We keep getting asked by machine builders for a small motor-driven linear stage they can bolt straight into dispensers, test rigs and small assembly machines, instead of building their own slide each time. I want one with 100 mm of stroke that carries 20 kg lying level and lifts 15 kg standing upright, with either end up. The load's centre can be anywhere over the table. It should do 40 mm/s loaded and 100 mm/s empty, and stop within 0.1 mm of where it was told to go. It runs two shifts a day indoors, inside the customer's guarding, with a little dust about.

Customers already have step drivers on 24 V, 3 A, and spares of NEMA 23 motors with an 8 mm shaft, so it has to take that motor, and we ship it with one fitted. Keep it within 310 mm long, 90 mm wide and 85 mm high with the motor on, and under 2.5 kg. The table must be no more than 70 mm above the machine bed and take their fixtures on four M5 screws, 40 x 60 mm. Some fixtures hang over the end away from the motor, so nothing there may stand above the table. It's held down by M6 screws from below in two lines 60 mm apart, but the spacing along those lines differs from machine to machine. They add their own limit switches and want to slide them into place without drilling. Greasing the drive must not mean taking it apart.

We'd make about 1,500 a year. It's a mid-priced product: cost matters, but it has to feel solid and arrive ready to run. We have the usual CNC lathes and mills, saws, presses and an assembly bench, and regular suppliers for castings, mouldings, profiles, sheet metal, heat treatment, finishing and catalogue motion parts.

---

**What the load asks of the drive**

The hard case is 15 kg upright. With about 0.45 kg of moving carriage that is 15.45 × 9.81 = 152 N along the axis. Level, 20 kg puts 196 N down on the guides and little along them.

A toothed belt is the cheap drive. With a 20-tooth, 3 mm pulley it moves 60 mm a turn, so the upright load needs 152 N × 9.55 mm = 1.45 N m. That is more than the 1.26 N m a motor of this class holds, and one full step is 60/200 = 0.3 mm, three times the allowed error. A sliding screw would hold an upright load with the power off, but its nut wears and gains backlash over two shifts a day. I take a rolled ball screw, 12 mm with a 4 mm lead, although it can run down without power.

One step is then 0.02 mm. The speeds become 600 rpm loaded and 1,500 rpm empty. Lifting takes 152 × 0.004 / (2π × 0.9) = 0.11 N m; I allow 0.18 N m with the drag of bearings, wipers and seals. I expect 0.5 N m from the motor at 600 rpm, which gives 2π × 0.9 × 0.5 / 0.004 = 700 N. A stall at 1.26 N m gives 1.8 kN, the most that it can push steadily.

**Keeping the table low**

The motor sits in line. Beside an 80 mm frame, its 56.4 mm body would far exceed the 90 mm width. In line the length is 57 + 10 + 205 + 8 = 280 mm.

With one central rail, a load at the table's edge would put 196 N × 40 mm on ball rows 12.6 mm apart, about 620 N. Two rails 50 mm apart turn the same load into 196 × 65 / 50 = 255 N on the nearer one. So I use two MGN12 rails with one long block each. Two blocks on each rail would resist pitching better, but another 45.4 mm block makes the stage about 325 mm long, over the limit.

The screw runs between the rails, 45 mm above the bed, and the table is at 60 mm. The carriage's nut bore is 22.5 mm and the guide pockets are 22.7 mm apart. An axis level with the guide blocks would leave 0.1 mm of wall on each side, so the bore lies just above their tops. The nut's stock flange, 34 mm across flats, would reach 62 mm and stand above the table. I have it cut to 24 mm.

That bore also fixes the nut: an SFU1204-3 with a 22 mm barrel. A 1204 nut with a 24 mm barrel is also sold and does not enter, so the order states the sizes. A larger bore is no way out, since only 0.55 mm is left between it and the nearest guide-screw counterbores. The nut floats 0.25 mm each way until the screw has centred it; then its flange is tightened.

**Where the thrust goes**

Thrust must not reach the motor. It goes from nut to screw, then into a matched pair of 45 degree angular contact bearings, 8 × 19 × 6, in a block on the base. I estimate that the pair takes 2.1 kN in use and 3.4 kN at rest. The outer rings are clamped between a lip and a steel retainer, the inner rings between a locknut and the screw's shoulder. At 4 N m the locknut pulls about 4 / (0.2 × 0.008) = 2.5 kN, more than the stall but less than the 3 kN of an overrun.

At a stall the block wants to tip: 1.8 kN acts 25 mm above the base. The far pair of M4 screws then sees about 1.2 kN each, or 130 MPa; an overrun into the tail stop, at about 3 kN, makes that 2 kN and 220 MPa. The tail bearing takes no thrust; the screw floats 0.5 mm each way in it.

The coupling is a rigid aluminium clamp. It is short and has no play, but it demands alignment. Block and plates sit on dowels, and the motor's 38.1 mm pilot has a 38.2 mm bore, so the coupling centres the motor before its screws are tightened. An angular error of the motor's face cannot be adjusted out, so how square the plate must stand has still to be worked out.

**A base that gives customers their slots**

A solid 80 × 20 × 205 mm aluminium bar weighs 0.89 kg. A hollow extrusion weighs about 0.37 kg, and the half kilogram saved keeps the stage under 2.5 kg before the brake. At 1,500 a year I expect it to pay for its die too, because the slots come free: 6 mm slots below, 60 mm apart, for sliding M6 nuts, and one in each side for switches. Two more slots on top hold long steel strips, tapped for the rail and block screws, so those threads are not cut in a thin aluminium skin. The strips stop against the motor plate, which puts every thread under its hole.

Motor plate, end plate, block and carriage are milled from 6061. Casting dies for four shapes make little sense at this volume, and the bores and seats would need machining anyway. On each plate the bore and the dowel holes are cut in one set-up; on the block the bearing seat is placed from the finished underside. The coupling and locknut are turned, the retainer is laser-cut, and the strips are sawn flat bar. Screw set, rails, blocks, bearings, motor and fasteners are bought.

**Building, wiring and greasing it**

Dowels and sliding nuts go into the base first, then the motor plate, strips, rails and guide blocks. On the bench the screw, nut, carriage and bearing block become one unit, with a hexagon socket in the screw's tail to hold it against the locknut's torque. The unit is lowered on and screwed down from above, and the nut is tightened with the carriage at the block. End plate, circlip, coupling and motor follow. The motor comes off again without disturbing the screw's bearings.

The motor stands still, so its four leads never flex; they end in a keyed plug. A flush nipple in the carriage's side feeds the nut through a drilled duct. The guides have no port and are greased by wiping the open rails.

**Check against the brief**

- Stroke 100 mm: met, with 4 mm to the stops at each end.
- 20 kg level, centre anywhere over the table: to be tested. The worse rail carries 255 N at the side edge, and at a corner 196 N × 25 mm = 4.9 N m of pitching comes on top, which the two blocks must share.
- 15 kg upright, either end up: missed, since nothing holds the load when the power goes. The force is there, 152 N against an estimated 700 N; the moment of a tall load on the guides is to be tested.
- 40 mm/s loaded and 100 mm/s empty: to be tested, since the motor's torque at speed is an estimate.
- Within 0.1 mm: to be tested. A C7 screw may err by 0.05 mm over 300 mm, and the nut's backlash comes on top.
- Two shifts, with a little dust: to be tested, with dust on the open screw and rails, once the life of screw, guides and bearings has been worked out from their load ratings.
- NEMA 23 motor with 8 mm shaft, 24 V, 3 A driver: met; the motor draws 2.8 A a phase.
- Size: to be checked once the brake is chosen; 280 × 80 × 73.2 mm without it and the motor's loose leads and plug.
- Mass under 2.5 kg: to be weighed with the brake on; the pieces add up to 2.26 kg without it.
- Table height: met, 60 mm against 70. M5 pattern, 40 × 60 mm: met.
- Clear overhang at the tail: met by 1 mm, since the end plate is 59 mm high. At the other end the motor stands 13 mm above the table.
- M6 lines 60 mm apart, free spacing along them: met.
- Switches without drilling: met, with four M5 nuts in a side slot and two M3 holes in the carriage for a flag.
- Greasing the drive in place: met.
- Mid price: not costed; parts, die and assembly must be priced, brake included.
- Solid feel: to be tested, as play and give at the table. Ready to run: not yet, for want of the brake.

The weak spots are my own and stay open. There is no brake, so an upright load can run down when the power goes. That could crush a hand, so before release the screw must get a brake, shown to hold 15 kg with the power cut and the motor taken off, within the 30 mm of length and roughly 0.2 kg that are left and, if it sits at the tail, no higher than the table. The load turns the screw with up to 152 × 0.004 / 2π = 0.1 N m, so I look for a brake of 0.2 N m. Its type, its seat on the screw and the 24 V supply that releases it have still to be worked out. The model does not have this brake yet. The stops are metal on metal: I estimate 3 kN for an overrun at full speed. That is close to the pair's 3.4 kN and, at the tail, to the end plate's yield, so customers should fit the switches, and the stops need buffers, which the model lacks and which must be sized for the 4 mm of overrun. With one block a rail, the data sheet must set a moment limit for tall loads, taken from the test of the guides; how tall the loads are has yet to be asked of the buyer. The screw is open and relies on the machine's guarding.

design.py (build123d, millimetres) builds the pieces and their assembly, and ends with product, the parts list, where each made piece names the folder of its shop programs. Its other words: bodies: what moves as one, the first standing still; joins: how the copies of a body hold; joints: a tree, each at 0 in the pose drawn; couples: gears, screws, belts and cables; cables: drawn only; order: each copy with the way it comes from, and how far; show: about six seconds of the product at work; stands: false if it is held, hung or bolted down; mounted: what a wall, door or bench holds; carries: the load of its use; yearly: how many are made in a year; spec: the ratings, loads, sizes and flows of such a product; drives: what moves each axis; tools: tool points with their payload; unit: two parts of one bought reducer or screw. Part 1 of 2:

FILE: design.py
"""Ball screw linear stage: 1204 screw, two MGN12 rails, NEMA 23 stepper, 100 mm stroke.

x runs along the screw from the inner face of the motor plate; heights are from the underside of the base.
Round pieces are built along their own z, which the assembly lays along x.
"""

from math import cos, radians, sin, tan

from build123d import *


# ---- The stage
WIDTH = 80
AXIS_Z = 45
STROKE = 100
STROKE_START = 71.5  # middle of the carriage
CARRIAGE_X = 120
EDGE = 0.3  # broken edges and the mouths of small holes
LEAD_IN = 0.5  # mouths of bores
CORNER_R = 0.6

# ---- Threads, screws and pins
PITCH = {1.6: 0.35, 2: 0.4, 3: 0.5, 4: 0.7, 5: 0.8, 6: 1.0}  # ISO metric coarse
CLEARANCE = {3: 3.4, 4: 4.5, 5: 5.5}
CAP_HEAD = {3: (5.5, 2.5), 4: (7, 3), 5: (8.5, 4)}  # ISO 4762: head diameter, key
SUNK_HEAD = {3: (6.72, 2)}  # ISO 10642: the same
FINE_PITCH = 1
DRILL_POINT = 140
DOWEL_D, DOWEL_L, DOWEL_Y = 3, 8, 32.5  # ISO 2338 m6
DOWEL_PRESS_D, DOWEL_SLIP_D = DOWEL_D - 0.02, DOWEL_D + 0.04  # reamed: in the base, and in the block and both plates
DOWEL_DRILL, DOWEL_RUN_ON, JIG_RUN_ON = 2.8, 0.7, 0.1  # how far the drill goes past the reamer
DOWEL_PRESSED, DOWEL_SLIPPED = 4, 4.5  # depth in the base, and in the piece that goes over it
PLATE_DOWEL_Z = 17

# ---- Base
BASE_L, BASE_H, BASE_R = 205, 20, 1
SKIN, PROFILE_R = 2, 0.5
CORE_YS, CORE_Z = (-30, -10, 10, 30), 10
CORE_THREAD, CORE_TAPPED, CORE_BOSS = 5, 16, 8.4
# Half outlines of the T-slots as (half width, depth). Sides and underside: 6 mm slot of the 20 series.
SLOT_6 = [(3.1, 0), (3.1, 1.8), (5.5, 1.8), (5.5, 3.4), (2.8, 6.1)]
SLOT_TOP = [(2.25, 0), (2.25, 2.3), (4.2, 2.3), (4.2, 6.3), (1.6, 7.6)]
MOUNT_Y = 30  # slots underneath
SIDE_CHAMBER = [(11, 2), (22.7, 2), (22.7, 4.1), (26, 7.4), (26, 10.6), (23, 10.6), (19, 12.6), (19, 18), (11, 18)]
SEAT_W, SEAT_DEPTH, SEAT_R = 12.1, 0.5, 3.5
SLOT_NUT_L, SIDE_THREAD, MOUNT_THREAD = 10, 5, 6
T_NUT = [(2.95, 1.2), (2.95, 0), (5, 0), (5, -1.5), (3.2, -3.5)]  # half outline of a 20 series slot nut, about its shoulders
STRIP_L, STRIP_W, STRIP_T, STRIP_R = BASE_L - 0.5, 8, 4, 0.5  # a tapped strip in each top slot, for the block and a rail
SIDE_NUT_XS = [5.5 + 10.5 * k for k in range(4)]
MOUNT_NUT_XS = (40, BASE_L - 40)

# ---- Plates
MOTOR_PLATE_T, MOTOR_PLATE_H, MOTOR_PLATE_R = 10, 73, 3
END_PLATE_T, END_PLATE_H = 8, 59  # a load that overhangs the table passes 1 above it
PLATE_CBORE_D, PLATE_CBORE_DEPTH, PLATE_SCREW_L = 9.5, 5.2, 16
PLATE_LIFT = 0.5  # only the base touches the bench

# ---- Motor, NEMA 23: 47.14 square, 38.1 pilot, 8 x 21 shaft
MOTOR_W, MOTOR_L, MOTOR_HOLES, MOTOR_HOLE_D = 56.4, 57, 47.14, 5.2
MOTOR_THREAD, MOTOR_SCREW_L = 4, 12
PILOT_D, PILOT_H = 38.1, 1.6
PILOT_BORE = PILOT_D + 0.1  # takes a pilot of up to 38.15, and lets the coupling centre the motor
MOTOR_SHAFT_D, MOTOR_SHAFT_L, SHAFT_FLAT, SHAFT_FLAT_L = 8, 21, 0.5, 15
MOTOR_FLANGE_T, MOTOR_FLANGE_R = 5, 3.5
FRONT_CAP_L, REAR_CAP_L = 11.5, 11
STACK_L = MOTOR_L - FRONT_CAP_L - REAR_CAP_L
RECESS_R, RECESS_CHAMFER, REAR_HOLE_D = 4.6, 1.2, 9
POLES, POLE_W, POLE_TEETH, SHOE_R, SHOE_ANGLE, YOKE_R = 8, 6.5, 6, 19, 40, 24
ROTOR_D, ROTOR_TEETH, AIR_GAP, TOOTH_GAP = 34, 50, 0.15, (1.8, 1.2)
ROTOR_CUP_L, MAGNET_D, MAGNET_L = 15, 30, 3
COIL_RS, COIL_W, COIL_OVERHANG, INSULATOR_T = (19.6, 23.2), 15, 4.5, 0.8
FRONT_ROOM, REAR_ROOM, HUB_D = 7, 8.6, 26
FRONT_BEARING_Z, REAR_BEARING_Z, WAVE_GAP = -8.5, -54.5, 0.8
TIE_AT, TIE_D, TIE_L, TIE_SEAT, TIE_CBORE = (24.6, 15.2), 3, 50, 2.6, 5.8
TIES = [Rot(0, 0, 90 * k) * Pos(*TIE_AT) for k in range(4)]
BOARD_T, BOARD_ANGLE, BOARD_Z = 1, 100, -51.7
LEAD_D, LEAD_PITCH, LEAD_Z, TERMINAL_R, GROMMET_W = 1.5, 1.8, -52.6, 19, 10
PLUG_SIZE, PLUG_PITCH, PLUG_AT = (15.8, 13, 7.6), 3.96, (-34, 44)  # JST VH, four poles
LEAD_YS = [LEAD_PITCH * (k - 1.5) for k in range(4)]
PLUG_XS = [PLUG_PITCH * (k - 1.5) for k in range(4)]
LEAD_BEND_R, LEAD_SWEEP_R = 10, 15

# ---- Ball bearings: bore, outside, width, inner ring's outside, ball
B79M8 = (8, 19, 6, 12.4, 3.2)  # fixed end: 45 degree angular contact, a matched pair face to face
B698 = (8, 19, 6, 11.5, 3.2)  # tail
B608 = (8, 22, 7, 12.5, 4)  # motor
JOURNAL_D, BEARING_D, BEARING_W, _, _ = B698
BEARING_FLANGE_D, BEARING_FLANGE_T, BEARING_BALLS, SHIELD_T = 22, 1.5, 7, 0.3
BEARING_SEAT_D = BEARING_D - 0.01  # M7: a tighter seat would pinch the balls
PAIR_SEAT_D, PAIR_W = B79M8[1] + 0.01, 2 * B79M8[2]  # H7: the outer rings slide together, which sets the pair's preload
PAIR_BALLS, LOW_SHOULDER_D = 10, 16.4
RACE_PLAY = 0.02

# ---- Bearing block
BLOCK_X, BLOCK_L, FOOT_H = 18, 23, 14
UPRIGHT_L, UPRIGHT_W, BLOCK_H, UPRIGHT_R, FOOT_R = 15, 33, 38, 3, 2
SCOOP_D = 44  # round the coupling, in front of the upright
BLOCK_SCREW_PITCH, BLOCK_THREAD, BLOCK_SCREW_L, BLOCK_CBORE_D, BLOCK_CBORE_DEPTH = 12, 4, 16, 8, 4.7
LIP_D, LIP_T = 17, 1.5  # the outer rings are clamped between this lip and the retainer
RETAINER_SIZE, RETAINER_T, RETAINER_R, RETAINER_BORE = (30, 23), 3, 4.5, 14  # let into the face toward the carriage
RETAINER_HOLES, RETAINER_THREAD, RETAINER_SCREW_L, RETAINER_TAPPED = (21, 14), 3, 10, 8
RETAINER_PLAY, RETAINER_GAP = 0.2, 0.25  # round it, and under it: the narrowest pair is still clamped
LOCKNUT_L, LOCKNUT_FLATS, LOCKNUT_NOSE, LOCKNUT_NOSE_D = 5, 14, 0.4, 12  # a thin nut with five threads
SET_SCREW, SET_SCREW_L, SET_SCREW_Z = 3, 4, 2.25  # it lies in the gap between coupling and block, where a key reaches it from above
BLOCK_END = BLOCK_X + BLOCK_L
PAIR_X = BLOCK_END - UPRIGHT_L + LIP_T
SHOULDER_X = PAIR_X + PAIR_W
LOCKNUT_X = PAIR_X - LOCKNUT_L
PAIR_DEPTH, RETAINER_DEPTH = BLOCK_END - PAIR_X, BLOCK_END - SHOULDER_X + RETAINER_GAP
BLOCK_DOWEL_X = BLOCK_X + BLOCK_L / 2
BLOCK_SCREW_XS = (BLOCK_DOWEL_X - BLOCK_SCREW_PITCH / 2, BLOCK_DOWEL_X + BLOCK_SCREW_PITCH / 2)

# ---- Coupling
COUPLING_X, COUPLING_D, COUPLING_L, COUPLING_TURN = -1.5, 20, 25, 200
SLIT = 1
MOTOR_BORE_L = 13
HOOD_D, HOOD_L = 17, 1.3  # its end reaches over the locknut
CLAMP_THREAD, CLAMP_SCREW_L, CLAMP_OFFSET, CLAMP_SEAT, CLAMP_CBORE = 3, 8, 6.5, 3, 5.8
CLAMP_ZS = (COUPLING_L / 4, 3 * COUPLING_L / 4)

# ---- Ball screw set 1204
SCREW_D, LEAD, BALL_D, BALL_CIRCLE_R = 12, 4, 2.381, 6.2
GROOVE_R = BALL_D / 2 + 0.04
SCREW_X, DRIVE_END_D, SHAFT_PLAY = 12, 6.35, 0.01
SCREW_THREAD_X = COUPLING_X + COUPLING_L - HOOD_L  # start of the M8 x 1 thread; the coupling stops on it
TAIL_KEY, TAIL_KEY_DEPTH = 4, 4  # a hexagon socket holds the screw while the locknut is turned
TAIL_L, TAIL_FLOAT, CLIP_GROOVE_D, CLIP_GROOVE_W, CLIP_T = 10, 0.5, 7.6, 0.9, 0.8  # groove for DIN 471, 8 mm
TAIL_BEARING_X = BASE_L - BEARING_FLANGE_T
TAIL_X = TAIL_BEARING_X - TAIL_FLOAT
CLIP_X = TAIL_BEARING_X + BEARING_W + TAIL_FLOAT
NUT_D, NUT_L, NUT_BORE, NUT_PLAY = 22, 35, 12.6, 0.02  # SFU1204-3, the stock nut with three circuits
NUT_REGISTER_L, NUT_RELIEF_D = 10, 21.8  # its barrel is full size next to the flange and relieved beyond
NUT_FLANGE_D, NUT_FLANGE_T, NUT_FLATS = 42, 8, 24  # cut to order, since the stock 34 across flats would stand above the table
NUT_CIRCLE, NUT_HOLE_ANGLE, NUT_THREAD, NUT_SCREW_L, NUT_CBORE_D = 32, 22.5, 4, 12, 7.5
NUT_CBORE_DEPTH = 2  # the heads stand out, and meet the end plate before the nut can touch the tail bearing
OIL_D, OIL_Z, OIL_PLUG, OIL_PLUG_L = 2.5, 3, 3, 3  # oil hole across the flange, plugged at the rim
OIL_PLUG_Y = NUT_FLANGE_D / 2 - EDGE
FEED_Y, FEED_D, FEED_L = -18, 3, 4.5  # it is fed through the flange's seat
NUT_HOLES = [(i * NUT_CIRCLE / 2 * cos(radians(NUT_HOLE_ANGLE)), j * NUT_CIRCLE / 2 * sin(radians(NUT_HOLE_ANGLE))) for i in (-1, 1) for j in (-1, 1)]
WIPER_D, WIPER_T, WIPER_GRIP, WIPER_SCREW, WIPER_SCREW_L, DEFLECTOR_D = 17, 3, 0.04, 2, 2, 8
WIPER_ZS = (NUT_FLANGE_T - NUT_L + WIPER_T / 2, NUT_FLANGE_T - WIPER_T / 2)
LOADED_BALLS, BALL_STEP, RETURN_R = 14, 23, 7.25  # a circuit: balls in the groove, degrees between them, radius over the crest
LOADED_ANGLE = (LOADED_BALLS - 1) * BALL_STEP
CIRCUITS = [Pos(0, 0, LEAD * (4 * k / 3 - 5)) * Rot(0, 0, 120 * k) for k in range(3)]

# ---- Guides, MGN12H
RAIL_X, RAIL_L, RAIL_W, RAIL_H, RAIL_Y = 44, 158, 12, 8, 25
RAIL_Z = BASE_H - SEAT_DEPTH
RAIL_PITCH, RAIL_HOLES, RAIL_HOLE_D, RAIL_CBORE_D, RAIL_CBORE_DEPTH = 25, 6, 3.5, 6, 4.5
RAIL_SCREW_XS = [RAIL_X + RAIL_L / 2 + RAIL_PITCH * (k - (RAIL_HOLES - 1) / 2) for k in range(RAIL_HOLES)]
GUIDE_THREAD, RAIL_SCREW_L, GUIDE_SCREW_L, GUIDE_TAPPED = 3, 10, 6, 3.5
STRIP_HOLES = {BLOCK_THREAD: BLOCK_SCREW_XS, GUIDE_THREAD: RAIL_SCREW_XS}
GUIDE_W, GUIDE_H, GUIDE_LIFT, GUIDE_BODY_L, GUIDE_HOLES = 27, 13, 3, 32.4, 20
GUIDE_CAP_T, GUIDE_SEAL_T, SEAL_SQUEEZE = 5, 1.5, 0.25
RACE_Y, RETURN_Y, RACE_Z, GUIDE_BALLS = 6.3, 10.7, 5.4, 31
LOOP_Y, LOOP_R = (RACE_Y + RETURN_Y) / 2, (RETURN_Y - RACE_Y) / 2
WIRE_D, WIRE_Y = 0.5, 4.8
SEAL_SCREW_D, SEAL_SCREW_L, SEAL_SCREW_Y, SEAL_SCREW_Z, SEAL_TAPPED = 1.6, 10, 5, 10.5, 5

# ---- Carriage; its origin is on the screw's axis
CARRIAGE_L, TABLE_Z, SKIRT_Z = 50, 60 - AXIS_Z, 26.5 - AXIS_Z
POCKET_Z = RAIL_Z + GUIDE_H - AXIS_Z
POCKET_L, POCKET_W, POCKET_R = 46.4, 27.3, 1.6
RAIL_NOTCH_W, RAIL_NOTCH_Z = 14, POCKET_Z + 1.5
GUIDE_CBORE_D, GUIDE_SEAT_Z = 6.4, POCKET_Z + 3
GUIDE_SCREWS = [(i * GUIDE_HOLES / 2, side * RAIL_Y + j * GUIDE_HOLES / 2) for side in (-1, 1) for i in (-1, 1) for j in (-1, 1)]
TABLE_HOLES, TABLE_THREAD, TABLE_TAPPED = (40, 60), 5, 8
FLAG_PITCH, FLAG_Z, FLAG_THREAD, FLAG_TAPPED = 32, 8, 3, 5
PORT_X, PORT_THREAD, PORT_TAPPED, PORT_DRILLED = -18.5, 6, 7, 12.5  # greasing port, blind
NIPPLE_L, NIPPLE_SUNK = 4.5, 1  # a flush nipple lies in the port
DUCT_D, DUCT_L, DUCT_ANGLE = 3.5, 39, 18  # from the nut's seat to the port, between the guide screws
DUCT_WAY = (-cos(radians(DUCT_ANGLE)), -sin(radians(DUCT_ANGLE)), 0)
MOUTH_D, MOUTH_L = 24, 11
NUT_SEAT_X, FLANGE_ROOM_W, FLANGE_ROOM_TOP, FLANGE_ROOM_R = 19.5, 43, 12.5, 4.5
NUT_X = CARRIAGE_X + NUT_SEAT_X
NUT_ROOM_D = NUT_D + 0.5  # the screw centres the nut before it is tightened, which takes up the guides' tolerances

ABOVE = (Align.CENTER, Align.CENTER, Align.MIN)
BELOW = (Align.CENTER, Align.CENTER, Align.MAX)


# ======== Shapes that several pieces use

def turned(outline):
    """A solid of revolution about z from (radius, z) points."""
    with BuildPart() as part:
        with BuildSketch(Plane.XZ):
            with BuildLine():
                Polyline(outline, close=True)
            make_face()
        revolve(axis=Axis.Z)
    return part.part


def tube(outside, bore, length):
    return turned([(bore / 2, 0), (outside / 2, 0), (outside / 2, length), (bore / 2, length)])


def symmetric(half):
    """A whole outline from its half at positive x."""
    return [*half, *((-x, y) for x, y in reversed(half))]


def polar(radius, degrees, z=0):
    return Vector(radius * cos(radians(degrees)), radius * sin(radians(degrees)), z)


def tap_drill(size):
    return round(size - PITCH[size], 1)


def drill_tip(d):
    return d / 2 / tan(radians(DRILL_POINT / 2))


def drilled_depth(size, tapped):
    return tapped + 3 * PITCH[size]


def plain_hole(d, depth, mouth=EDGE, far_mouth=0):
    """What a hole takes away, from z = 0 down, with its chamfers."""
    far = [(d / 2, far_mouth - depth), (d / 2 + far_mouth, -depth)] if far_mouth else [(d / 2, -depth)]
    return turned([(0, 0), (d / 2 + mouth, 0), (d / 2, -mouth), *far, (0, -depth)])


def blind_hole(d, depth, drill, drilled):
    """A tapped or reamed hole, and the drilled one that runs on below it."""
    return turned([(0, 0), (d / 2 + EDGE, 0), (d / 2, -EDGE), (d / 2, -depth), (drill / 2, -depth), (drill / 2, -drilled), (0, -drilled - drill_tip(drill))])


def tapped_hole(size, depth):
    return blind_hole(size, depth, tap_drill(size), drilled_depth(size, depth))


def dowel_hole(d, depth, run_on=DOWEL_RUN_ON):
    return blind_hole(d, depth, DOWEL_DRILL, depth + run_on)


def drilled_hole(d, depth):
    """It starts above z = 0, so that it may enter a face on a slant."""
    return turned([(0, d), (d / 2, d), (d / 2, -depth), (0, -depth - drill_tip(d))])


def counterbored_hole(d, depth, cbore_d, cbore_depth):
    return turned([(0, 0), (cbore_d / 2 + EDGE, 0), (cbore_d / 2, -EDGE), (cbore_d / 2, -cbore_depth), (d / 2, -cbore_depth), (d / 2, -depth), (0, -depth)])


def facing(x, way):
    """The plane across the stage at x that looks along way (1 or -1); its second coordinate is the height."""
    return Plane((x, 0, 0), x_dir=(0, way, 0), z_dir=(way, 0, 0))


def underside(z):
    return Plane((0, 0, z), x_dir=(1, 0, 0), z_dir=(0, 0, -1))


# ======== Pieces that are made

def t_slot(half):
    """A T-slot whose mouth is at the origin and which runs in along +y."""
    with BuildSketch() as slot:
        Polygon(*symmetric(half), align=None)
    return slot.sketch


def base_section():
    with BuildSketch() as section:
        with Locations((0, BASE_H / 2)):
            RectangleRounded(WIDTH, BASE_H, BASE_R)
            Rectangle(2 * CORE_YS[2] - SKIN, BASE_H - 2 * SKIN, mode=Mode.SUBTRACT)
        for side in (1, -1):
            Polygon(*[(side * y, z) for y, z in SIDE_CHAMBER[::side]], align=None, mode=Mode.SUBTRACT)
        with Locations([(y, CORE_Z) for y in CORE_YS[1:3]]):
            Circle(CORE_BOSS / 2)
        with Locations([Location((side * WIDTH / 2, CORE_Z), 90 * side) for side in (1, -1)], (MOUNT_Y, 0), (-MOUNT_Y, 0)):
            add(t_slot(SLOT_6), mode=Mode.SUBTRACT)
        with Locations([Location((side * RAIL_Y, BASE_H), 180) for side in (1, -1)]):
            add(t_slot(SLOT_TOP), mode=Mode.SUBTRACT)
        fillet([v for v in section.vertices() if min(v.Y, BASE_H - v.Y) > BASE_R + 0.1 or abs(v.X) < WIDTH / 2 - BASE_R - 0.1], PROFILE_R)
        with Locations([(y, CORE_Z) for y in CORE_YS]):
            Circle(tap_drill(CORE_THREAD) / 2, mode=Mode.SUBTRACT)
    return section.sketch


def make_base():
    with BuildPart() as base:
        extrude(Plane.YZ * base_section(), BASE_L, dir=(1, 0, 0))
        seat_start = RAIL_X - SEAT_R
        with BuildSketch(Plane.XY.offset(BASE_H)):
            with Locations((seat_start, RAIL_Y), (seat_start, -RAIL_Y)):
                RectangleRounded(BASE_L, SEAT_W, SEAT_R, align=(Align.MIN, Align.CENTER))
        extrude(amount=-SEAT_DEPTH, mode=Mode.SUBTRACT)
        with Locations((BLOCK_DOWEL_X, DOWEL_Y, BASE_H), (BLOCK_DOWEL_X, -DOWEL_Y, BASE_H)):
            add(dowel_hole(DOWEL_PRESS_D, DOWEL_PRESSED), mode=Mode.SUBTRACT)
        with Locations(facing(0, -1), facing(BASE_L, 1)):
            with Locations([(y, CORE_Z) for y in CORE_YS]):
                add(plain_hole(CORE_THREAD, CORE_TAPPED), mode=Mode.SUBTRACT)
            with Locations((DOWEL_Y, PLATE_DOWEL_Z), (-DOWEL_Y, PLATE_DOWEL_Z)):
                add(dowel_hole(DOWEL_PRESS_D, DOWEL_PRESSED, JIG_RUN_ON), mode=Mode.SUBTRACT)
    return base.part


def make_nut_strip():
    """Its top is z = 0; the end at x = 0 stops on the motor plate."""
    with BuildPart() as strip:
        with BuildSketch(Plane.YZ):
            RectangleRounded(STRIP_W, STRIP_T, STRIP_R, align=(Align.CENTER, Align.MAX))
        extrude(amount=STRIP_L)
        for size, xs in STRIP_HOLES.items():
            with Locations([(x, 0) for x in xs]):
                add(plain_hole(size, STRIP_T), mode=Mode.SUBTRACT)
    return strip.part


def plate(thickness, height, top_r, way):
    """A plate that closes the base: its inner face is x = 0, and its outer face looks along way."""
    with BuildPart() as part:
        with BuildSketch(facing(0, way)) as outline:
            with Locations((0, PLATE_LIFT)):
                Rectangle(WIDTH, height - PLATE_LIFT, align=(Align.CENTER, Align.MIN))
            fillet(outline.vertices().group_by(Axis.Y)[-1], top_r)
            fillet(outline.vertices().group_by(Axis.Y)[0], CORNER_R)
        extrude(amount=thickness)
        chamfer(part.edges().group_by(Axis.X)[0] + part.edges().group_by(Axis.X)[-1], EDGE)
        with Locations(facing(way * thickness, way)), Locations([(y, CORE_Z) for y in CORE_YS]):
            add(counterbored_hole(CLEARANCE[CORE_THREAD], thickness, PLATE_CBORE_D, PLATE_CBORE_DEPTH), mode=Mode.SUBTRACT)
        with Locations(facing(0, -way)), Locations((DOWEL_Y, PLATE_DOWEL_Z), (-DOWEL_Y, PLATE_DOWEL_Z)):
            # The dowels put the plate's bore on the screw's axis
            add(dowel_hole(DOWEL_SLIP_D, DOWEL_SLIPPED), mode=Mode.SUBTRACT)
    return part.part


def make_motor_plate():
    with BuildPart() as part:
        add(plate(MOTOR_PLATE_T, MOTOR_PLATE_H, MOTOR_PLATE_R, -1))
        with Locations(facing(-MOTOR_PLATE_T, -1)), Locations((0, AXIS_Z)):
            # NEMA 23 face: a bore for the 38.1 pilot, and four tapped holes
            add(plain_hole(PILOT_BORE, MOTOR_PLATE_T, LEAD_IN, LEAD_IN), mode=Mode.SUBTRACT)
            with GridLocations(MOTOR_HOLES, MOTOR_HOLES, 2, 2):
                add(plain_hole(MOTOR_THREAD, MOTOR_PLATE_T, EDGE, EDGE), mode=Mode.SUBTRACT)
    return part.part


def make_end_plate():
    with BuildPart() as part:
        add(plate(END_PLATE_T, END_PLATE_H, CORNER_R, 1))
        with Locations(facing(0, -1)), Locations((0, AXIS_Z)):
            # Seat of an F698 bearing
            add(plain_hole(BEARING_SEAT_D, END_PLATE_T, EDGE, EDGE), mode=Mode.SUBTRACT)
    return part.part


def retainer_outline(play=0):
    with BuildSketch() as outline:
        RectangleRounded(*(size + 2 * play for size in RETAINER_SIZE), RETAINER_R + play)
    return outline.sketch


def make_bearing_block():
    """Origin: the middle of the foot's lower edge toward the motor."""
    axis_z, front = AXIS_Z - BASE_H, BLOCK_L - UPRIGHT_L
    with BuildPart() as block:
        with BuildSketch(Plane.YZ) as tee:
            Polygon(*symmetric([(WIDTH / 2, 0), (WIDTH / 2, FOOT_H), (UPRIGHT_W / 2, FOOT_H), (UPRIGHT_W / 2, BLOCK_H)]), align=None)
            fillet(tee.vertices().group_by(Axis.Y)[-1], UPRIGHT_R)
            fillet([v for v in tee.vertices().group_by(Axis.Y)[1] if abs(v.X) < WIDTH / 2 - 1], FOOT_R)
        extrude(amount=BLOCK_L)
        fillet([e for e in block.edges().filter_by(Axis.Z) if abs(e.center().Y) > WIDTH / 2 - 1], CORNER_R)
        with Locations(facing(0, -1)), Locations((0, axis_z)):
            Hole(SCOOP_D / 2, front)
        with Locations(facing(front, -1)), Locations((0, axis_z)):
            add(plain_hole(LIP_D, UPRIGHT_L), mode=Mode.SUBTRACT)
        with BuildSketch(facing(BLOCK_L, 1)):
            with Locations((0, axis_z)):
                add(retainer_outline(RETAINER_PLAY))
        extrude(amount=-RETAINER_DEPTH, mode=Mode.SUBTRACT)
        with Locations(facing(BLOCK_L - RETAINER_DEPTH, 1)), Locations((0, axis_z)):
            # One seat for both 79M8 bearings
            add(plain_hole(PAIR_SEAT_D, PAIR_DEPTH - RETAINER_DEPTH), mode=Mode.SUBTRACT)
            with GridLocations(*RETAINER_HOLES, 2, 2):
                add(tapped_hole(RETAINER_THREAD, RETAINER_TAPPED), mode=Mode.SUBTRACT)
        with Locations([(x - BLOCK_X, side * RAIL_Y, FOOT_H) for x in BLOCK_SCREW_XS for side in (-1, 1)]):
            add(counterbored_hole(CLEARANCE[BLOCK_THREAD], FOOT_H, BLOCK_CBORE_D, BLOCK_CBORE_DEPTH), mode=Mode.SUBTRACT)
        with Locations(underside(0)), Locations((BLOCK_L / 2, DOWEL_Y), (BLOCK_L / 2, -DOWEL_Y)):
            add(dowel_hole(DOWEL_SLIP_D, DOWEL_SLIPPED), mode=Mode.SUBTRACT)
    return block.part


def make_bearing_retainer():
    """z = 0 bears on the outer ring."""
    with BuildPart() as retainer:
        with BuildSketch():
            add(retainer_outline())
            Circle(RETAINER_BORE / 2, mode=Mode.SUBTRACT)
        extrude(amount=RETAINER_T)
        with Locations((0, 0, RETAINER_T)), GridLocations(*RETAINER_HOLES, 2, 2):
            CounterSinkHole(CLEARANCE[RETAINER_THREAD] / 2, SUNK_HEAD[RETAINER_THREAD][0] / 2, counter_sink_angle=90)
    return retainer.part


def make_carriage():
    motor_face, tail_face = facing(-CARRIAGE_L / 2, -1), facing(CARRIAGE_L / 2, 1)
    near_side = Plane.XZ.offset(WIDTH / 2)
    with BuildPart() as carriage:
        with BuildSketch(Plane.XY.offset(SKIRT_Z)):
            RectangleRounded(CARRIAGE_L, WIDTH, CORNER_R)
        extrude(amount=TABLE_Z - SKIRT_Z)
        chamfer(carriage.edges().group_by(Axis.Z)[-1], EDGE)
        # Pockets for two MGN12H blocks
        with BuildSketch(Plane.XY.offset(SKIRT_Z)):
            with Locations((0, RAIL_Y), (0, -RAIL_Y)):
                RectangleRounded(POCKET_L, POCKET_W, POCKET_R)
        extrude(amount=POCKET_Z - SKIRT_Z, mode=Mode.SUBTRACT)
        # Notches over the rails, which leave two pads in each pocket
        with Locations((0, RAIL_Y, SKIRT_Z), (0, -RAIL_Y, SKIRT_Z)):
            Box(CARRIAGE_L, RAIL_NOTCH_W, RAIL_NOTCH_Z - SKIRT_Z, align=ABOVE, mode=Mode.SUBTRACT)
        # Room for the nut's flange, open below
        with BuildSketch(tail_face):
            with Locations((0, FLANGE_ROOM_TOP)):
                RectangleRounded(FLANGE_ROOM_W, WIDTH, FLANGE_ROOM_R, align=(Align.CENTER, Align.MAX))
        extrude(amount=NUT_SEAT_X - CARRIAGE_L / 2, mode=Mode.SUBTRACT)
        with Locations(facing(NUT_SEAT_X, 1)):
            add(plain_hole(NUT_ROOM_D, CARRIAGE_L, LEAD_IN), mode=Mode.SUBTRACT)  # clears the 22 barrel of an SFU1204-3 nut
            with Locations(NUT_HOLES):  # tapped through into the counterbores
                add(plain_hole(NUT_THREAD, NUT_SEAT_X - GUIDE_HOLES / 2), mode=Mode.SUBTRACT)
        with Locations(motor_face):
            add(plain_hole(MOUTH_D, MOUTH_L), mode=Mode.SUBTRACT)
        with Locations((0, 0, TABLE_Z)):
            with Locations(GUIDE_SCREWS):
                add(counterbored_hole(CLEARANCE[GUIDE_THREAD], TABLE_Z - POCKET_Z, GUIDE_CBORE_D, TABLE_Z - GUIDE_SEAT_Z), mode=Mode.SUBTRACT)
            with GridLocations(*TABLE_HOLES, 2, 2):
                add(tapped_hole(TABLE_THREAD, TABLE_TAPPED), mode=Mode.SUBTRACT)
        with Locations(near_side):
            with Locations((-FLAG_PITCH / 2, FLAG_Z), (FLAG_PITCH / 2, FLAG_Z)):
                add(tapped_hole(FLAG_THREAD, FLAG_TAPPED), mode=Mode.SUBTRACT)
            with Locations((PORT_X, 0)):
                add(blind_hole(PORT_THREAD, PORT_TAPPED, tap_drill(PORT_THREAD), PORT_DRILLED), mode=Mode.SUBTRACT)
        with Locations(Plane((NUT_SEAT_X, FEED_Y, 0), z_dir=-Vector(DUCT_WAY))):  # grease duct; the nut's flange closes over it
            add(drilled_hole(DUCT_D, DUCT_L), mode=Mode.SUBTRACT)
    return carriage.part


def make_coupling():
    """The motor's end is z = 0; the long slit opens toward +y, and the screw heads look along +x."""
    r, big, small, floor = COUPLING_D / 2, MOTOR_SHAFT_D / 2, DRIVE_END_D / 2, COUPLING_L - HOOD_L
    with BuildPart() as coupling:
        add(turned([(big + EDGE, 0), (r - LEAD_IN, 0), (r, LEAD_IN), (r, COUPLING_L - LEAD_IN), (r - LEAD_IN, COUPLING_L), (HOOD_D / 2, COUPLING_L), (HOOD_D / 2, floor),
                    (small + EDGE, floor), (small, floor - EDGE), (small, MOTOR_BORE_L), (big, MOTOR_BORE_L), (big, EDGE)]))
        Box(SLIT, r, COUPLING_L, align=(Align.CENTER, Align.MIN, Align.MIN), mode=Mode.SUBTRACT)
        with Locations((0, 0, COUPLING_L / 2)):  # the cross slit frees one jaw from the other
            Box(r, COUPLING_D, SLIT, align=(Align.MIN, Align.CENTER, Align.CENTER), mode=Mode.SUBTRACT)
        with Locations(Plane.YZ), Locations([(CLAMP_OFFSET, z) for z in CLAMP_ZS]):
            Cylinder(CLAMP_THREAD / 2, r, align=BELOW, mode=Mode.SUBTRACT)
            Cylinder(CLEARANCE[CLAMP_THREAD] / 2, r, align=ABOVE, mode=Mode.SUBTRACT)
            with Locations((0, 0, CLAMP_SEAT)):
                Cylinder(CLAMP_CBORE / 2, r, align=ABOVE, mode=Mode.SUBTRACT)
    return coupling.part


def make_locknut():
    """M8 x 1; its nose bears on the inner ring only."""
    r, bore, body = LOCKNUT_FLATS / 2, JOURNAL_D / 2, LOCKNUT_L - LOCKNUT_NOSE
    with BuildPart() as nut:
        with BuildSketch():
            RegularPolygon(r, 6, major_radius=False)
        extrude(amount=LOCKNUT_L)
        add(turned([(bore, 0), (r + EDGE, 0), (r + EDGE + 2, 2 * tan(radians(30))), (r + EDGE + 2, body), (LOCKNUT_NOSE_D / 2, body),
                    (LOCKNUT_NOSE_D / 2, LOCKNUT_L), (bore, LOCKNUT_L)]), mode=Mode.INTERSECT)
        with Locations(Plane.ZX), Locations((SET_SCREW_Z, 0)):
            Cylinder(SET_SCREW / 2, r, align=ABOVE, mode=Mode.SUBTRACT)
    return nut.part


# ======== Standard parts

def make_cap_screw(size, length):
    head, key = CAP_HEAD[size]
    r, tip, crown = size / 2, 0.12 * size, 0.1 * size
    with BuildPart() as screw:
        add(turned([(0, -length), (r - tip, -length), (r, tip - length), (r, 0), (head / 2, 0), (head / 2, size - crown), (head / 2 - crown, size), (0, size)]))
        with BuildSketch(Plane.XY.offset(size)):
            RegularPolygon(key / 2, 6, major_radius=False)
        extrude(amount=-0.55 * size, mode=Mode.SUBTRACT)
    return screw.part


def make_sunk_screw(size, length):
    head, key = SUNK_HEAD[size]
    r, tip = size / 2, 0.1 * size
    with BuildPart() as screw:
        add(turned([(0, -length), (r - tip, -length), (r, tip - length), (r, r - head / 2), (head / 2, 0), (0, 0)]))
        with BuildSketch():
            RegularPolygon(key / 2, 6, major_radius=False)
        extrude(amount=-0.4 * size, mode=Mode.SUBTRACT)
    return screw.part


def make_pan_screw(size, length, head, head_h):
    with BuildPart() as screw:
        add(turned([(0, -length), (size / 2, -length), (size / 2, 0), (head / 2, 0), (head / 2, head_h), (0, head_h)]))
        fillet(screw.edges().group_by(Axis.Z)[-1], head_h / 2)
        with Locations((0, 0, head_h)), PolarLocations(0, 2, angular_range=180):
            Box(head / 2, size / 4, head_h, mode=Mode.SUBTRACT)
    return screw.part


def make_set_screw(size, length):
    r, tip = size / 2, 0.12 * size
    with BuildPart() as screw:
        add(turned([(0, -length), (r - tip, -length), (r, tip - length), (r, 0), (0, 0)]))
        with BuildSketch():
            RegularPolygon(r / 2, 6, major_radius=False)
        extrude(amount=-r, mode=Mode.SUBTRACT)
    return screw.part


def make_grease_nipple():
    """A funnel for the gun's point, and a slot to turn it by; its check ball and spring are left out"""
    r = PORT_THREAD / 2
    with BuildPart() as nipple:
        add(turned([(1.5, -NIPPLE_L), (r - LEAD_IN, -NIPPLE_L), (r, LEAD_IN - NIPPLE_L), (r, 0), (2, 0), (0.75, -1.5), (0.75, -2), (1.5, -2.5)]))
        Box(2 * PORT_THREAD, 0.8, 0.8, align=BELOW, mode=Mode.SUBTRACT)
    return nipple.part


def make_dowel():
    with BuildPart() as pin:
        Cylinder(DOWEL_D / 2, DOWEL_L, align=ABOVE)
        chamfer(pin.edges().filter_by(GeomType.CIRCLE), EDGE)
    return pin.part


def make_slot_nut(size):
    """Its shoulders are z = 0."""
    with BuildPart() as nut:
        with BuildSketch(Plane.YZ):
            Polygon(*symmetric(T_NUT[::-1]), align=None)
        extrude(amount=SLOT_NUT_L / 2, both=True)
        Hole(size / 2)
    return nut.part


def make_circlip():
    r = CLIP_GROOVE_D / 2
    with BuildPart() as clip:
        with BuildSketch():
            with Locations((-0.3, 0)):
                Circle(r + 1.2)
            with Locations((r + 1.2, 1.7), (r + 1.2, -1.7)):
                Circle(1.4)
                Circle(0.6, mode=Mode.SUBTRACT)
            Circle(r, mode=Mode.SUBTRACT)
            Rectangle(2 * r, 1, align=(Align.MIN, Align.CENTER), mode=Mode.SUBTRACT)
        extrude(amount=CLIP_T)
    return clip.part


def raceway(bearing):
    bore, outside, width, _, ball = bearing
    return Pos(0, 0, width / 2) * Solid.make_torus((bore + outside) / 4, ball / 2 + RACE_PLAY)


def make_inner_ring(bearing):
    bore, _, width, ring, _ = bearing
    with BuildPart() as inner:
        add(tube(ring, bore, width))
        chamfer(inner.edges().filter_by(GeomType.CIRCLE).group_by(SortBy.RADIUS)[0], 0.2)
        add(raceway(bearing), mode=Mode.SUBTRACT)
    return inner.part


def make_outer_ring(bearing, flanged=False):
    """With both shields; a flange is at z = 0."""
    bore, outside, width, ring, _ = bearing
    land = bore + outside - ring
    with BuildPart() as outer:
        add(tube(outside, land, width))
        if flanged:
            add(tube(BEARING_FLANGE_D, land, BEARING_FLANGE_T))
        chamfer([outer.edges().group_by(Axis.Z)[end].sort_by(SortBy.RADIUS)[-1] for end in (0, -1)], EDGE)
        with Locations((0, 0, SHIELD_T), (0, 0, width - 2 * SHIELD_T)):
            add(tube(land, ring + 0.1, SHIELD_T))
        add(raceway(bearing), mode=Mode.SUBTRACT)
    return outer.part


def make_angular_ring():
    """Outer ring of a 79M8: the high shoulder and the shield are at z = 0, and the other shoulder is cut away."""
    bore, outside, width, ring, _ = B79M8
    land = bore + outside - ring
    with BuildPart() as outer:
        add(tube(outside, land, width))
        chamfer([outer.edges().group_by(Axis.Z)[end].sort_by(SortBy.RADIUS)[-1] for end in (0, -1)], EDGE)
        with Locations((0, 0, width)):
            Hole(LOW_SHOULDER_D / 2, width / 2)
        with Locations((0, 0, SHIELD_T)):
            add(tube(land, ring + 0.1, SHIELD_T))
        add(raceway(B79M8), mode=Mode.SUBTRACT)
    return outer.part


def make_caged_balls(bearing, count=BEARING_BALLS):
    bore, outside, width, _, ball = bearing
    circle = (bore + outside) / 2
    with BuildPart() as cage:
        with Locations((0, 0, width / 2 - 0.25)):
            add(tube(circle + 1.2, circle - 1.2, 0.5))
        with Locations((0, 0, width / 2)), PolarLocations(circle / 2, count):
            Sphere(ball / 2)
    return cage.part


# ======== Ball screw set

def ball_groove(turns):
    """The right-handed ball track, one solid a turn; it passes +x at z = 0."""
    with BuildPart() as turn:
        with BuildLine() as path:
            Helix(LEAD, LEAD, BALL_CIRCLE_R)
        with BuildSketch(Plane.XZ):
            with Locations((BALL_CIRCLE_R, 0)):
                Circle(GROOVE_R)
        sweep(path=path.line, is_frenet=True)
    return [Pos(0, 0, k * LEAD) * turn.part for k in turns]


def make_ball_screw():
    """z = 0 is the shoulder at the fixed bearings."""
    length = TAIL_X - SHOULDER_X
    end, thread, seat = SCREW_X - SHOULDER_X, SCREW_THREAD_X - SHOULDER_X, -PAIR_W
    drive, journal, relief = (DRIVE_END_D - SHAFT_PLAY) / 2, (JOURNAL_D - SHAFT_PLAY) / 2, JOURNAL_D / 2 - 0.7 * FINE_PITCH
    clip, tip = CLIP_X - SHOULDER_X, length + TAIL_L
    with BuildPart() as tail:
        add(turned([(0, length), (journal, length), (journal, clip), (CLIP_GROOVE_D / 2, clip), (CLIP_GROOVE_D / 2, clip + CLIP_GROOVE_W), (journal, clip + CLIP_GROOVE_W),
                    (journal, tip - LEAD_IN), (journal - LEAD_IN, tip), (0, tip)]))
        with BuildSketch(Plane.XY.offset(tip)):
            RegularPolygon(TAIL_KEY / 2, 6, major_radius=False)
        extrude(amount=-TAIL_KEY_DEPTH, mode=Mode.SUBTRACT)
    with BuildPart() as screw:
        Cylinder(SCREW_D / 2, length, align=ABOVE, rotation=(0, 0, 90))
        for turn in ball_groove(range(-1, int(length / LEAD) + 1)):
            add(turn, mode=Mode.SUBTRACT, clean=False)
        add(turned([(0, end), (drive - LEAD_IN, end), (drive, end + LEAD_IN), (drive, thread), (JOURNAL_D / 2 - EDGE, thread), (JOURNAL_D / 2, thread + EDGE),
                    (JOURNAL_D / 2, seat), (relief, seat), (relief, seat + FINE_PITCH), (journal, seat + FINE_PITCH + LEAD_IN), (journal, 0), (0, 0)]), clean=False)
        add(tail.part, clean=False)
    return screw.part


def circuit_centres():
    """One circuit: most of a turn in the groove, then over the crest and one lead back."""
    rise = LEAD * LOADED_ANGLE / 360
    loaded = [polar(BALL_CIRCLE_R, k * BALL_STEP, LEAD * k * BALL_STEP / 360) for k in range(LOADED_BALLS)]
    return loaded + [polar(RETURN_R, LOADED_ANGLE + (360 - LOADED_ANGLE) * t, rise * (1 - t)) for t in (1 / 3, 2 / 3)]


def deflector_window():
    outward = polar(1, (LOADED_ANGLE + 360) / 2)
    return Solid.make_cylinder(DEFLECTOR_D / 2, NUT_D, Plane((0, 0, LEAD * LOADED_ANGLE / 720), z_dir=outward))


def make_ball_nut():
    """z = 0 is the flange's seat; the flats look along x."""
    barrel = NUT_L - NUT_FLANGE_T
    with BuildPart() as nut:
        with BuildSketch():
            Circle(NUT_FLANGE_D / 2)
            Rectangle(NUT_FLATS, 2 * NUT_FLANGE_D, mode=Mode.INTERSECT)
        extrude(amount=NUT_FLANGE_T)
        Cylinder((NUT_D - NUT_PLAY) / 2, NUT_REGISTER_L, align=BELOW)
        Cylinder(NUT_RELIEF_D / 2, barrel, align=BELOW)
        chamfer(nut.edges().group_by(Axis.Z)[0], LEAD_IN)
        Hole(NUT_BORE / 2)
        with Locations((0, 0, -barrel), (0, 0, NUT_FLANGE_T)):
            Hole(WIPER_D / 2, WIPER_T)
        with Locations([(z, y, NUT_FLANGE_T) for y, z in NUT_HOLES]):
            CounterBoreHole(CLEARANCE[NUT_THREAD] / 2, NUT_CBORE_D / 2, NUT_CBORE_DEPTH, NUT_FLANGE_T)
        with Locations(Plane.YZ), Locations([(0, z) for z in WIPER_ZS]):
            Cylinder(WIPER_SCREW / 2, NUT_FLATS, align=ABOVE, mode=Mode.SUBTRACT)
        # The oil hole is drilled from the far rim, through the ball track, to the feed hole
        with Locations(Plane.ZX.offset(NUT_FLANGE_D / 2)), Locations((OIL_Z, 0)):
            Hole(OIL_D / 2, NUT_FLANGE_D / 2 - FEED_Y)
            Hole(OIL_PLUG / 2, drilled_depth(OIL_PLUG, OIL_PLUG_L))
        with Locations((0, FEED_Y, 0)):
            Cylinder(FEED_D / 2, FEED_L, align=ABOVE, mode=Mode.SUBTRACT)
        for turn in ball_groove(range(-7, 2)):
            add(turn, mode=Mode.SUBTRACT, clean=False)
        with Locations(CIRCUITS):
            add(deflector_window(), mode=Mode.SUBTRACT, clean=False)
    return nut.part


def make_deflector():
    centres = circuit_centres()
    channel = [*centres[-4:], *centres[:2]]
    with BuildPart() as deflector:
        add(deflector_window())
        with Locations((0, 0, -NUT_L / 2)):
            add(tube(NUT_RELIEF_D, NUT_BORE, NUT_L), mode=Mode.INTERSECT)
        for a, b in zip(channel, channel[1:]):
            add(Solid.make_cylinder(GROOVE_R, (b - a).length, Plane(a, z_dir=b - a)), mode=Mode.SUBTRACT)
        with Locations(channel):
            Sphere(GROOVE_R + 0.1, mode=Mode.SUBTRACT)
    return deflector.part


def make_nut_balls():
    with BuildPart() as balls:
        with Locations(circuit_centres()):
            Sphere(BALL_D / 2)
    return balls.part


def make_wiper():
    return tube(WIPER_D + WIPER_GRIP, SCREW_D + 0.1, WIPER_T)


# ======== Guides; their origin is on the centre line of the rail's underside

def make_rail():
    with BuildPart() as rail:
        with BuildSketch(Plane.YZ) as section:
            Rectangle(RAIL_W, RAIL_H, align=(Align.CENTER, Align.MIN))
            chamfer(section.vertices().group_by(Axis.Y)[-1], 0.4)
            chamfer(section.vertices().group_by(Axis.Y)[0], 0.2)
            with Locations((RACE_Y, RACE_Z), (-RACE_Y, RACE_Z)):
                Circle(BALL_D / 2 + RACE_PLAY, mode=Mode.SUBTRACT)
                Rectangle(2 * (RACE_Y - WIRE_Y) + WIRE_D + 0.2, WIRE_D + 0.2, mode=Mode.SUBTRACT)
        extrude(amount=RAIL_L)
        with Locations([(x - RAIL_X, 0, RAIL_H) for x in RAIL_SCREW_XS]):
            add(counterbored_hole(RAIL_HOLE_D, RAIL_H, RAIL_CBORE_D, RAIL_CBORE_DEPTH), mode=Mode.SUBTRACT)
    return rail.part


def saddle(inset, gap):
    """The section that straddles the rail: inset from the block's outline, and gap clear of the rail."""
    with BuildSketch() as section:
        with Locations((0, (GUIDE_LIFT + GUIDE_H) / 2)):
            RectangleRounded(GUIDE_W - 2 * inset, GUIDE_H - GUIDE_LIFT - 2 * inset, 0.5)
        Rectangle(RAIL_W + 2 * gap, 2 * (RAIL_H + gap), mode=Mode.SUBTRACT)
        with Locations((SEAL_SCREW_Y, SEAL_SCREW_Z), (-SEAL_SCREW_Y, SEAL_SCREW_Z)):
            Circle(SEAL_SCREW_D / 2, mode=Mode.SUBTRACT)
    return section.sketch


def make_guide_body():
    with BuildPart() as body:
        with BuildSketch(Plane.YZ):
            add(saddle(0, 0.5))
            with Locations((0, GUIDE_H)):
                Rectangle(RAIL_W + 2, 0.6, mode=Mode.SUBTRACT)
            with Locations((RACE_Y, RACE_Z), (-RACE_Y, RACE_Z)):
                Circle(BALL_D / 2 + RACE_PLAY, mode=Mode.SUBTRACT)
            with Locations((RETURN_Y, RACE_Z), (-RETURN_Y, RACE_Z)):
                Circle(GROOVE_R, mode=Mode.SUBTRACT)
        extrude(amount=GUIDE_BODY_L / 2, both=True)
        with Locations((0, 0, GUIDE_H)), GridLocations(GUIDE_HOLES, GUIDE_HOLES, 2, 2):
            Hole(GUIDE_THREAD / 2, GUIDE_TAPPED)
    return body.part


def make_guide_cap():
    with BuildPart() as cap:
        extrude(Plane.YZ * saddle(0.3, 0.3), GUIDE_CAP_T, dir=(1, 0, 0))
        with Locations((0, LOOP_Y, RACE_Z), (0, -LOOP_Y, RACE_Z)):  # the balls turn here
            Torus(LOOP_R, GROOVE_R + 0.05, rotation=(0, 0, 180), mode=Mode.SUBTRACT)
        with Locations((GUIDE_CAP_T, 0, RACE_Z)):  # groove for the ends of the retainers
            Box(2 * WIRE_D, 2 * LOOP_Y + WIRE_D, WIRE_D, mode=Mode.SUBTRACT)
    return cap.part


def make_guide_seal():
    with BuildPart() as seal:
        with BuildSketch(Plane.YZ):
            add(saddle(0.5, -SEAL_SQUEEZE))
            with Locations((RACE_Y, RACE_Z), (-RACE_Y, RACE_Z)):
                Circle(BALL_D / 2 + SEAL_SQUEEZE)
        extrude(amount=GUIDE_SEAL_T)
    return seal.part


def make_guide_balls():
    """One circuit: along the rail, round in the cap and back through the body."""
    with BuildSketch() as loop:
        SlotCenterToCenter(GUIDE_BODY_L, 2 * LOOP_R)
    with BuildPart() as balls:
        with Locations([loop.wire().position_at(k / GUIDE_BALLS) for k in range(GUIDE_BALLS)]):
            Sphere(BALL_D / 2)
    return balls.part


def make_retainer():
    end = GUIDE_BODY_L / 2 + GUIDE_CAP_T - WIRE_D / 2
    with BuildPart() as wire:
        with BuildLine() as path:
            FilletPolyline((-end, LOOP_Y), (-end, WIRE_Y), (end, WIRE_Y), (end, LOOP_Y), radius=WIRE_D)
        with BuildSketch(Plane(path.line @ 0, z_dir=path.line % 0)):
            Circle(WIRE_D / 2)
        sweep(path=path.line)
    return wire.part


# ======== Motor; z = 0 is its mounting face, and its leads leave along +x

def motor_outline():
    """The square frame with its four corners recessed for the mounting screws."""
    half, hole = MOTOR_W / 2, MOTOR_HOLES / 2
    with BuildSketch() as recess:
        with Locations((hole - RECESS_R, hole - RECESS_R)):
            RectangleRounded(MOTOR_W, MOTOR_W, RECESS_R, align=Align.MIN)
    with BuildSketch() as outline:
        Rectangle(MOTOR_W, MOTOR_W)
        with PolarLocations(0, 4):
            add(recess.sketch, mode=Mode.SUBTRACT)
        chamfer([v for v in outline.vertices() if max(abs(v.X), abs(v.Y)) > half - 0.01], RECESS_CHAMFER)
    return outline.sketch


def yoke_room(inset=0):
    with BuildSketch() as room:
        RegularPolygon(YOKE_R - inset, POLES, major_radius=False, rotation=180 / POLES)
    return room.sketch

def make_front_cap():
    _, seat_d, seat_w, ring, _ = B608
    with BuildPart() as cap:
        with BuildSketch():
            RectangleRounded(MOTOR_W, MOTOR_W, MOTOR_FLANGE_R)
            with GridLocations(MOTOR_HOLES, MOTOR_HOLES, 2, 2):
                Circle(MOTOR_HOLE_D / 2, mode=Mode.SUBTRACT)
        extrude(amount=-MOTOR_FLANGE_T)
        extrude(Pos(0, 0, -MOTOR_FLANGE_T) * motor_outline(), FRONT_CAP_L - MOTOR_FLANGE_T, dir=(0, 0, -1))
        chamfer(cap.edges().group_by(Axis.Z)[0], 0.2)
        Cylinder(PILOT_D / 2, PILOT_H, align=ABOVE)
        chamfer(cap.edges().group_by(Axis.Z)[-1], EDGE)
        extrude(Pos(0, 0, -FRONT_CAP_L) * yoke_room(), FRONT_ROOM, dir=(0, 0, 1), mode=Mode.SUBTRACT)
        with Locations((0, 0, FRONT_BEARING_Z)):
            Cylinder(HUB_D / 2, seat_w, align=ABOVE)
            Hole(seat_d / 2, seat_w)
            Hole(ring / 2 + 1, seat_w + LEAD_IN)
        Hole(REAR_HOLE_D / 2)
        with Locations(TIES):
            CounterBoreHole(TIE_D / 2 + 0.1, TIE_CBORE / 2, TIE_SEAT, FRONT_CAP_L)
    return cap.part


def make_rear_cap():
    _, seat_d, seat_w, _, _ = B608
    joint = REAR_CAP_L - MOTOR_L
    with BuildPart() as cap:
        extrude(Pos(0, 0, -MOTOR_L) * motor_outline(), REAR_CAP_L, dir=(0, 0, 1))
        chamfer(cap.edges().group_by(Axis.Z)[0] + cap.edges().group_by(Axis.Z)[-1], 0.2)
        extrude(Pos(0, 0, joint) * yoke_room(), REAR_ROOM, dir=(0, 0, -1), mode=Mode.SUBTRACT)
        with Locations((YOKE_R, 0, joint)):
            Box(MOTOR_W / 2, GROMMET_W, REAR_ROOM, align=BELOW, mode=Mode.SUBTRACT)
        with Locations((0, 0, REAR_BEARING_Z + seat_w)):
            Cylinder(HUB_D / 2, seat_w + WAVE_GAP, align=BELOW)
            Hole(seat_d / 2, seat_w + WAVE_GAP)
        Hole(REAR_HOLE_D / 2, MOTOR_L)
        with Locations((0, 0, joint)), Locations(TIES):
            Hole(TIE_D / 2, REAR_CAP_L - 2)
    return cap.part


def sector(inner, outer, angle):
    """Part of a ring, about +x."""
    with BuildSketch() as part:
        with BuildLine():
            ThreePointArc(*(polar(outer, a) for a in (-angle / 2, 0, angle / 2)))
            ThreePointArc(*(polar(inner, a) for a in (-angle / 2, 0, angle / 2)))
            for a in (-angle / 2, angle / 2):
                Line(polar(inner, a), polar(outer, a))
        make_face()
    return part.sketch


def make_stator():
    bore, tooth = ROTOR_D / 2 + AIR_GAP, 360 / ROTOR_TEETH
    with BuildSketch() as pole:
        add(sector(bore, SHOE_R, SHOE_ANGLE))
        with Locations((SHOE_R - 0.6, 0)):
            Rectangle(YOKE_R - SHOE_R + 1.2, POLE_W, align=(Align.MIN, Align.CENTER))
        with Locations([Rot(0, 0, tooth * (k - (POLE_TEETH - 2) / 2)) * Pos(bore, 0) for k in range(POLE_TEETH - 1)]):
            Rectangle(*TOOTH_GAP, mode=Mode.SUBTRACT)
    with BuildPart() as stator:
        with BuildSketch(Plane.XY.offset(-FRONT_CAP_L)):
            add(motor_outline())
            add(yoke_room(), mode=Mode.SUBTRACT)
            with PolarLocations(0, POLES):
                add(pole.sketch)
            with Locations(TIES):
                Circle(TIE_D / 2 + 0.1, mode=Mode.SUBTRACT)
        extrude(amount=-STACK_L)
    return stator.part


def make_insulator():
    """Lies on an end of the stack at z = 0: a spoke under each coil, between a rim and a lip."""
    height = REAR_CAP_L - MOTOR_L - BOARD_Z - BOARD_T
    with BuildPart() as insulator:
        with BuildSketch():
            add(yoke_room(0.1))
            add(yoke_room(YOKE_R - COIL_RS[1]), mode=Mode.SUBTRACT)
            with PolarLocations(0, POLES):
                add(sector(SHOE_R - 1.2, SHOE_R, SHOE_ANGLE - 6))
        extrude(amount=height)
        with PolarLocations(SHOE_R - 0.6, POLES):
            Box(COIL_RS[1] - SHOE_R + 0.8, POLE_W, INSULATOR_T, align=(Align.MIN, Align.CENTER, Align.MIN))
    return insulator.part


def make_coil():
    with BuildPart() as coil:
        with BuildSketch(Plane.YZ.offset(COIL_RS[0])):
            RectangleRounded(COIL_W, STACK_L + 2 * COIL_OVERHANG, COIL_OVERHANG)
            Rectangle(POLE_W + 0.6, STACK_L + 2 * INSULATOR_T, mode=Mode.SUBTRACT)
        extrude(amount=COIL_RS[1] - COIL_RS[0])
    return coil.part


def make_rotor_cup():
    with BuildPart() as cup:
        with BuildSketch():
            Circle(ROTOR_D / 2)
            Circle(MOTOR_SHAFT_D / 2, mode=Mode.SUBTRACT)
            with PolarLocations(ROTOR_D / 2, ROTOR_TEETH):
                Rectangle(*TOOTH_GAP, mode=Mode.SUBTRACT)
        extrude(amount=ROTOR_CUP_L)
    return cup.part


def make_rotor_magnet():
    return tube(MAGNET_D, MOTOR_SHAFT_D, MAGNET_L)


def make_rotor_spacer(length):
    return tube(B608[3], MOTOR_SHAFT_D, length)


def make_motor_shaft():
    r = (MOTOR_SHAFT_D - SHAFT_PLAY) / 2
    with BuildPart() as shaft:
        add(turned([(0, REAR_BEARING_Z - WAVE_GAP), (r, REAR_BEARING_Z - WAVE_GAP), (r, MOTOR_SHAFT_L - LEAD_IN), (r - LEAD_IN, MOTOR_SHAFT_L), (0, MOTOR_SHAFT_L)]))
        with Locations((r, 0, MOTOR_SHAFT_L)):
            Box(2 * SHAFT_FLAT, MOTOR_SHAFT_D, SHAFT_FLAT_L, align=BELOW, mode=Mode.SUBTRACT)
    return shaft.part


def make_wave_washer():
    r, t = B608[1] / 2 - 0.2, 0.25
    with BuildPart() as washer:
        with BuildSketch(Plane.XZ):
            with BuildLine():
                ThreePointArc((-r - 0.1, 0), (0, WAVE_GAP - t), (r + 0.1, 0))
                ThreePointArc((-r - 0.1, t), (0, WAVE_GAP), (r + 0.1, t))
                for x in (-r - 0.1, r + 0.1):
                    Line((x, 0), (x, t))
            make_face()
        extrude(amount=r + 1, both=True)
        add(Pos(0, 0, -1) * tube(2 * r, 2 * r - 4, 3), mode=Mode.INTERSECT)
    return washer.part


def make_connection_board():
    with BuildPart() as board:
        extrude(Pos(0, 0, BOARD_Z) * sector(SHOE_R - 2, YOKE_R - 0.3, BOARD_ANGLE), BOARD_T, dir=(0, 0, 1))
        with Locations([(TERMINAL_R, y, BOARD_Z) for y in LEAD_YS]):  # solder posts
            Cylinder(0.5, LEAD_D + 0.2, align=BELOW)
    return board.part


def make_grommet():
    with BuildPart() as grommet:
        with Locations((YOKE_R, 0, REAR_CAP_L - MOTOR_L)):
            Box(MOTOR_W / 2 - YOKE_R + 1.5, GROMMET_W, REAR_ROOM, align=(Align.MIN, Align.CENTER, Align.MAX))
        with Locations(Plane.YZ), Locations([(y, LEAD_Z) for y in LEAD_YS]):
            Hole(LEAD_D / 2 + 0.02, MOTOR_W)
    return grommet.part


def make_plug():
    """The leads enter at y = 0; the latch on top keys it."""
    w, length, h = PLUG_SIZE
    with BuildPart() as plug:
        Box(w, length, h, align=(Align.CENTER, Align.MIN, Align.MIN))
        chamfer(plug.edges().group_by(Axis.Y)[-1], LEAD_IN)
        with BuildSketch(Plane.YZ):
            Polygon((3, h), (5, h), (5, h + 1.6), (length - 2, h + 1.6), (length - 2, h + 0.8), (length, h + 2.6), (1, h + 2.6), (1, h + 1.6), (3, h + 1.6), align=None)
        extrude(amount=PLUG_PITCH / 2, both=True)
        for y, opening in ((0, 2.8), (length, 1.4)):
            with Locations([(x, y, h / 2) for x in PLUG_XS]):
                Box(opening, length - 3, opening, mode=Mode.SUBTRACT)
    return plug.part


# ======== Places

def on_axis(x, turn=0):
    """z along the screw; turn = 0 leaves a piece's x pointing down."""
    return Pos(x, 0, AXIS_Z) * Rot(0, 90, 0) * Rot(0, 0, turn)


FLIP = Rot(180, 0, 0)
SIDES = (-1, 1)
MOTOR = on_axis(-MOTOR_PLATE_T)
ROTOR = on_axis(-MOTOR_PLATE_T, COUPLING_TURN)
ROTOR_L = 2 * ROTOR_CUP_L + MAGNET_L
ROTOR_Z = -FRONT_CAP_L - (STACK_L + ROTOR_L) / 2
MOTOR_BEARINGS = [MOTOR * Pos(0, 0, z) for z in (FRONT_BEARING_Z, REAR_BEARING_Z)]
COUPLING = on_axis(COUPLING_X, COUPLING_TURN)
SCREW = on_axis(SHOULDER_X, -360 * (NUT_X - SHOULDER_X) / LEAD % 360)
NUT = on_axis(NUT_X)
PAIR = [on_axis(PAIR_X), on_axis(SHOULDER_X) * FLIP]
TAIL_BEARING = on_axis(TAIL_BEARING_X)
RETAINER = facing(SHOULDER_X, 1).location * Pos(0, AXIS_Z)
GUIDES = [Pos(CARRIAGE_X, side * RAIL_Y, RAIL_Z) for side in SIDES]
GUIDE_ENDS = [guide * Rot(0, 0, turn) * Pos(GUIDE_BODY_L / 2, 0, 0) for guide in GUIDES for turn in (0, 180)]
STRIP_Z = BASE_H - SLOT_TOP[1][1]
LIP = SLOT_6[1][1]


def lead_path(k):
    """From its post through the grommet, down to the bench and round to the plug."""
    x, y, low = LEAD_Z - MOTOR_PLATE_T, LEAD_YS[k], PLUG_SIZE[2] / 2
    plug_x, plug_y = PLUG_AT[0] - PLUG_XS[k], PLUG_AT[1]
    down, along, across = [0, 0, -1], [1, 0, 0], [0, 1, 0]
    way = [([x, y, AXIS_Z - TERMINAL_R], down), ([x, y, low + LEAD_BEND_R], down), ([x + LEAD_BEND_R, y, low], along),
           ([PLUG_AT[0] - LEAD_SWEEP_R, y, low], along), ([PLUG_AT[0] - y, LEAD_SWEEP_R, low], across),
           ([plug_x, plug_y - 4, low], across), ([plug_x, plug_y + 4, low], across)]
    return [["frame", at, heading] for at, heading in way]


if __name__ == "__main__":
    dowel, t_nut, mounting_nut = make_dowel(), make_slot_nut(SIDE_THREAD), make_slot_nut(MOUNT_THREAD)
    nut_strip = make_nut_strip()
    plate_screw, motor_screw = make_cap_screw(CORE_THREAD, PLATE_SCREW_L), make_cap_screw(MOTOR_THREAD, MOTOR_SCREW_L)
    block_screw, rail_screw = make_cap_screw(BLOCK_THREAD, BLOCK_SCREW_L), make_cap_screw(GUIDE_THREAD, RAIL_SCREW_L)
    carriage_screw, nut_screw = make_cap_screw(GUIDE_THREAD, GUIDE_SCREW_L), make_cap_screw(NUT_THREAD, NUT_SCREW_L)
    clamp_screw, retainer_screw = make_cap_screw(CLAMP_THREAD, CLAMP_SCREW_L), make_sunk_screw(RETAINER_THREAD, RETAINER_SCREW_L)
    pair_outer, pair_inner, pair_balls = make_angular_ring(), make_inner_ring(B79M8), make_caged_balls(B79M8, PAIR_BALLS)
    deflector, nut_balls, wiper, wiper_screw = make_deflector(), make_nut_balls(), make_wiper(), make_set_screw(WIPER_SCREW, WIPER_SCREW_L)
    rail, guide_body, guide_cap, guide_seal = make_rail(), make_guide_body(), make_guide_cap(), make_guide_seal()
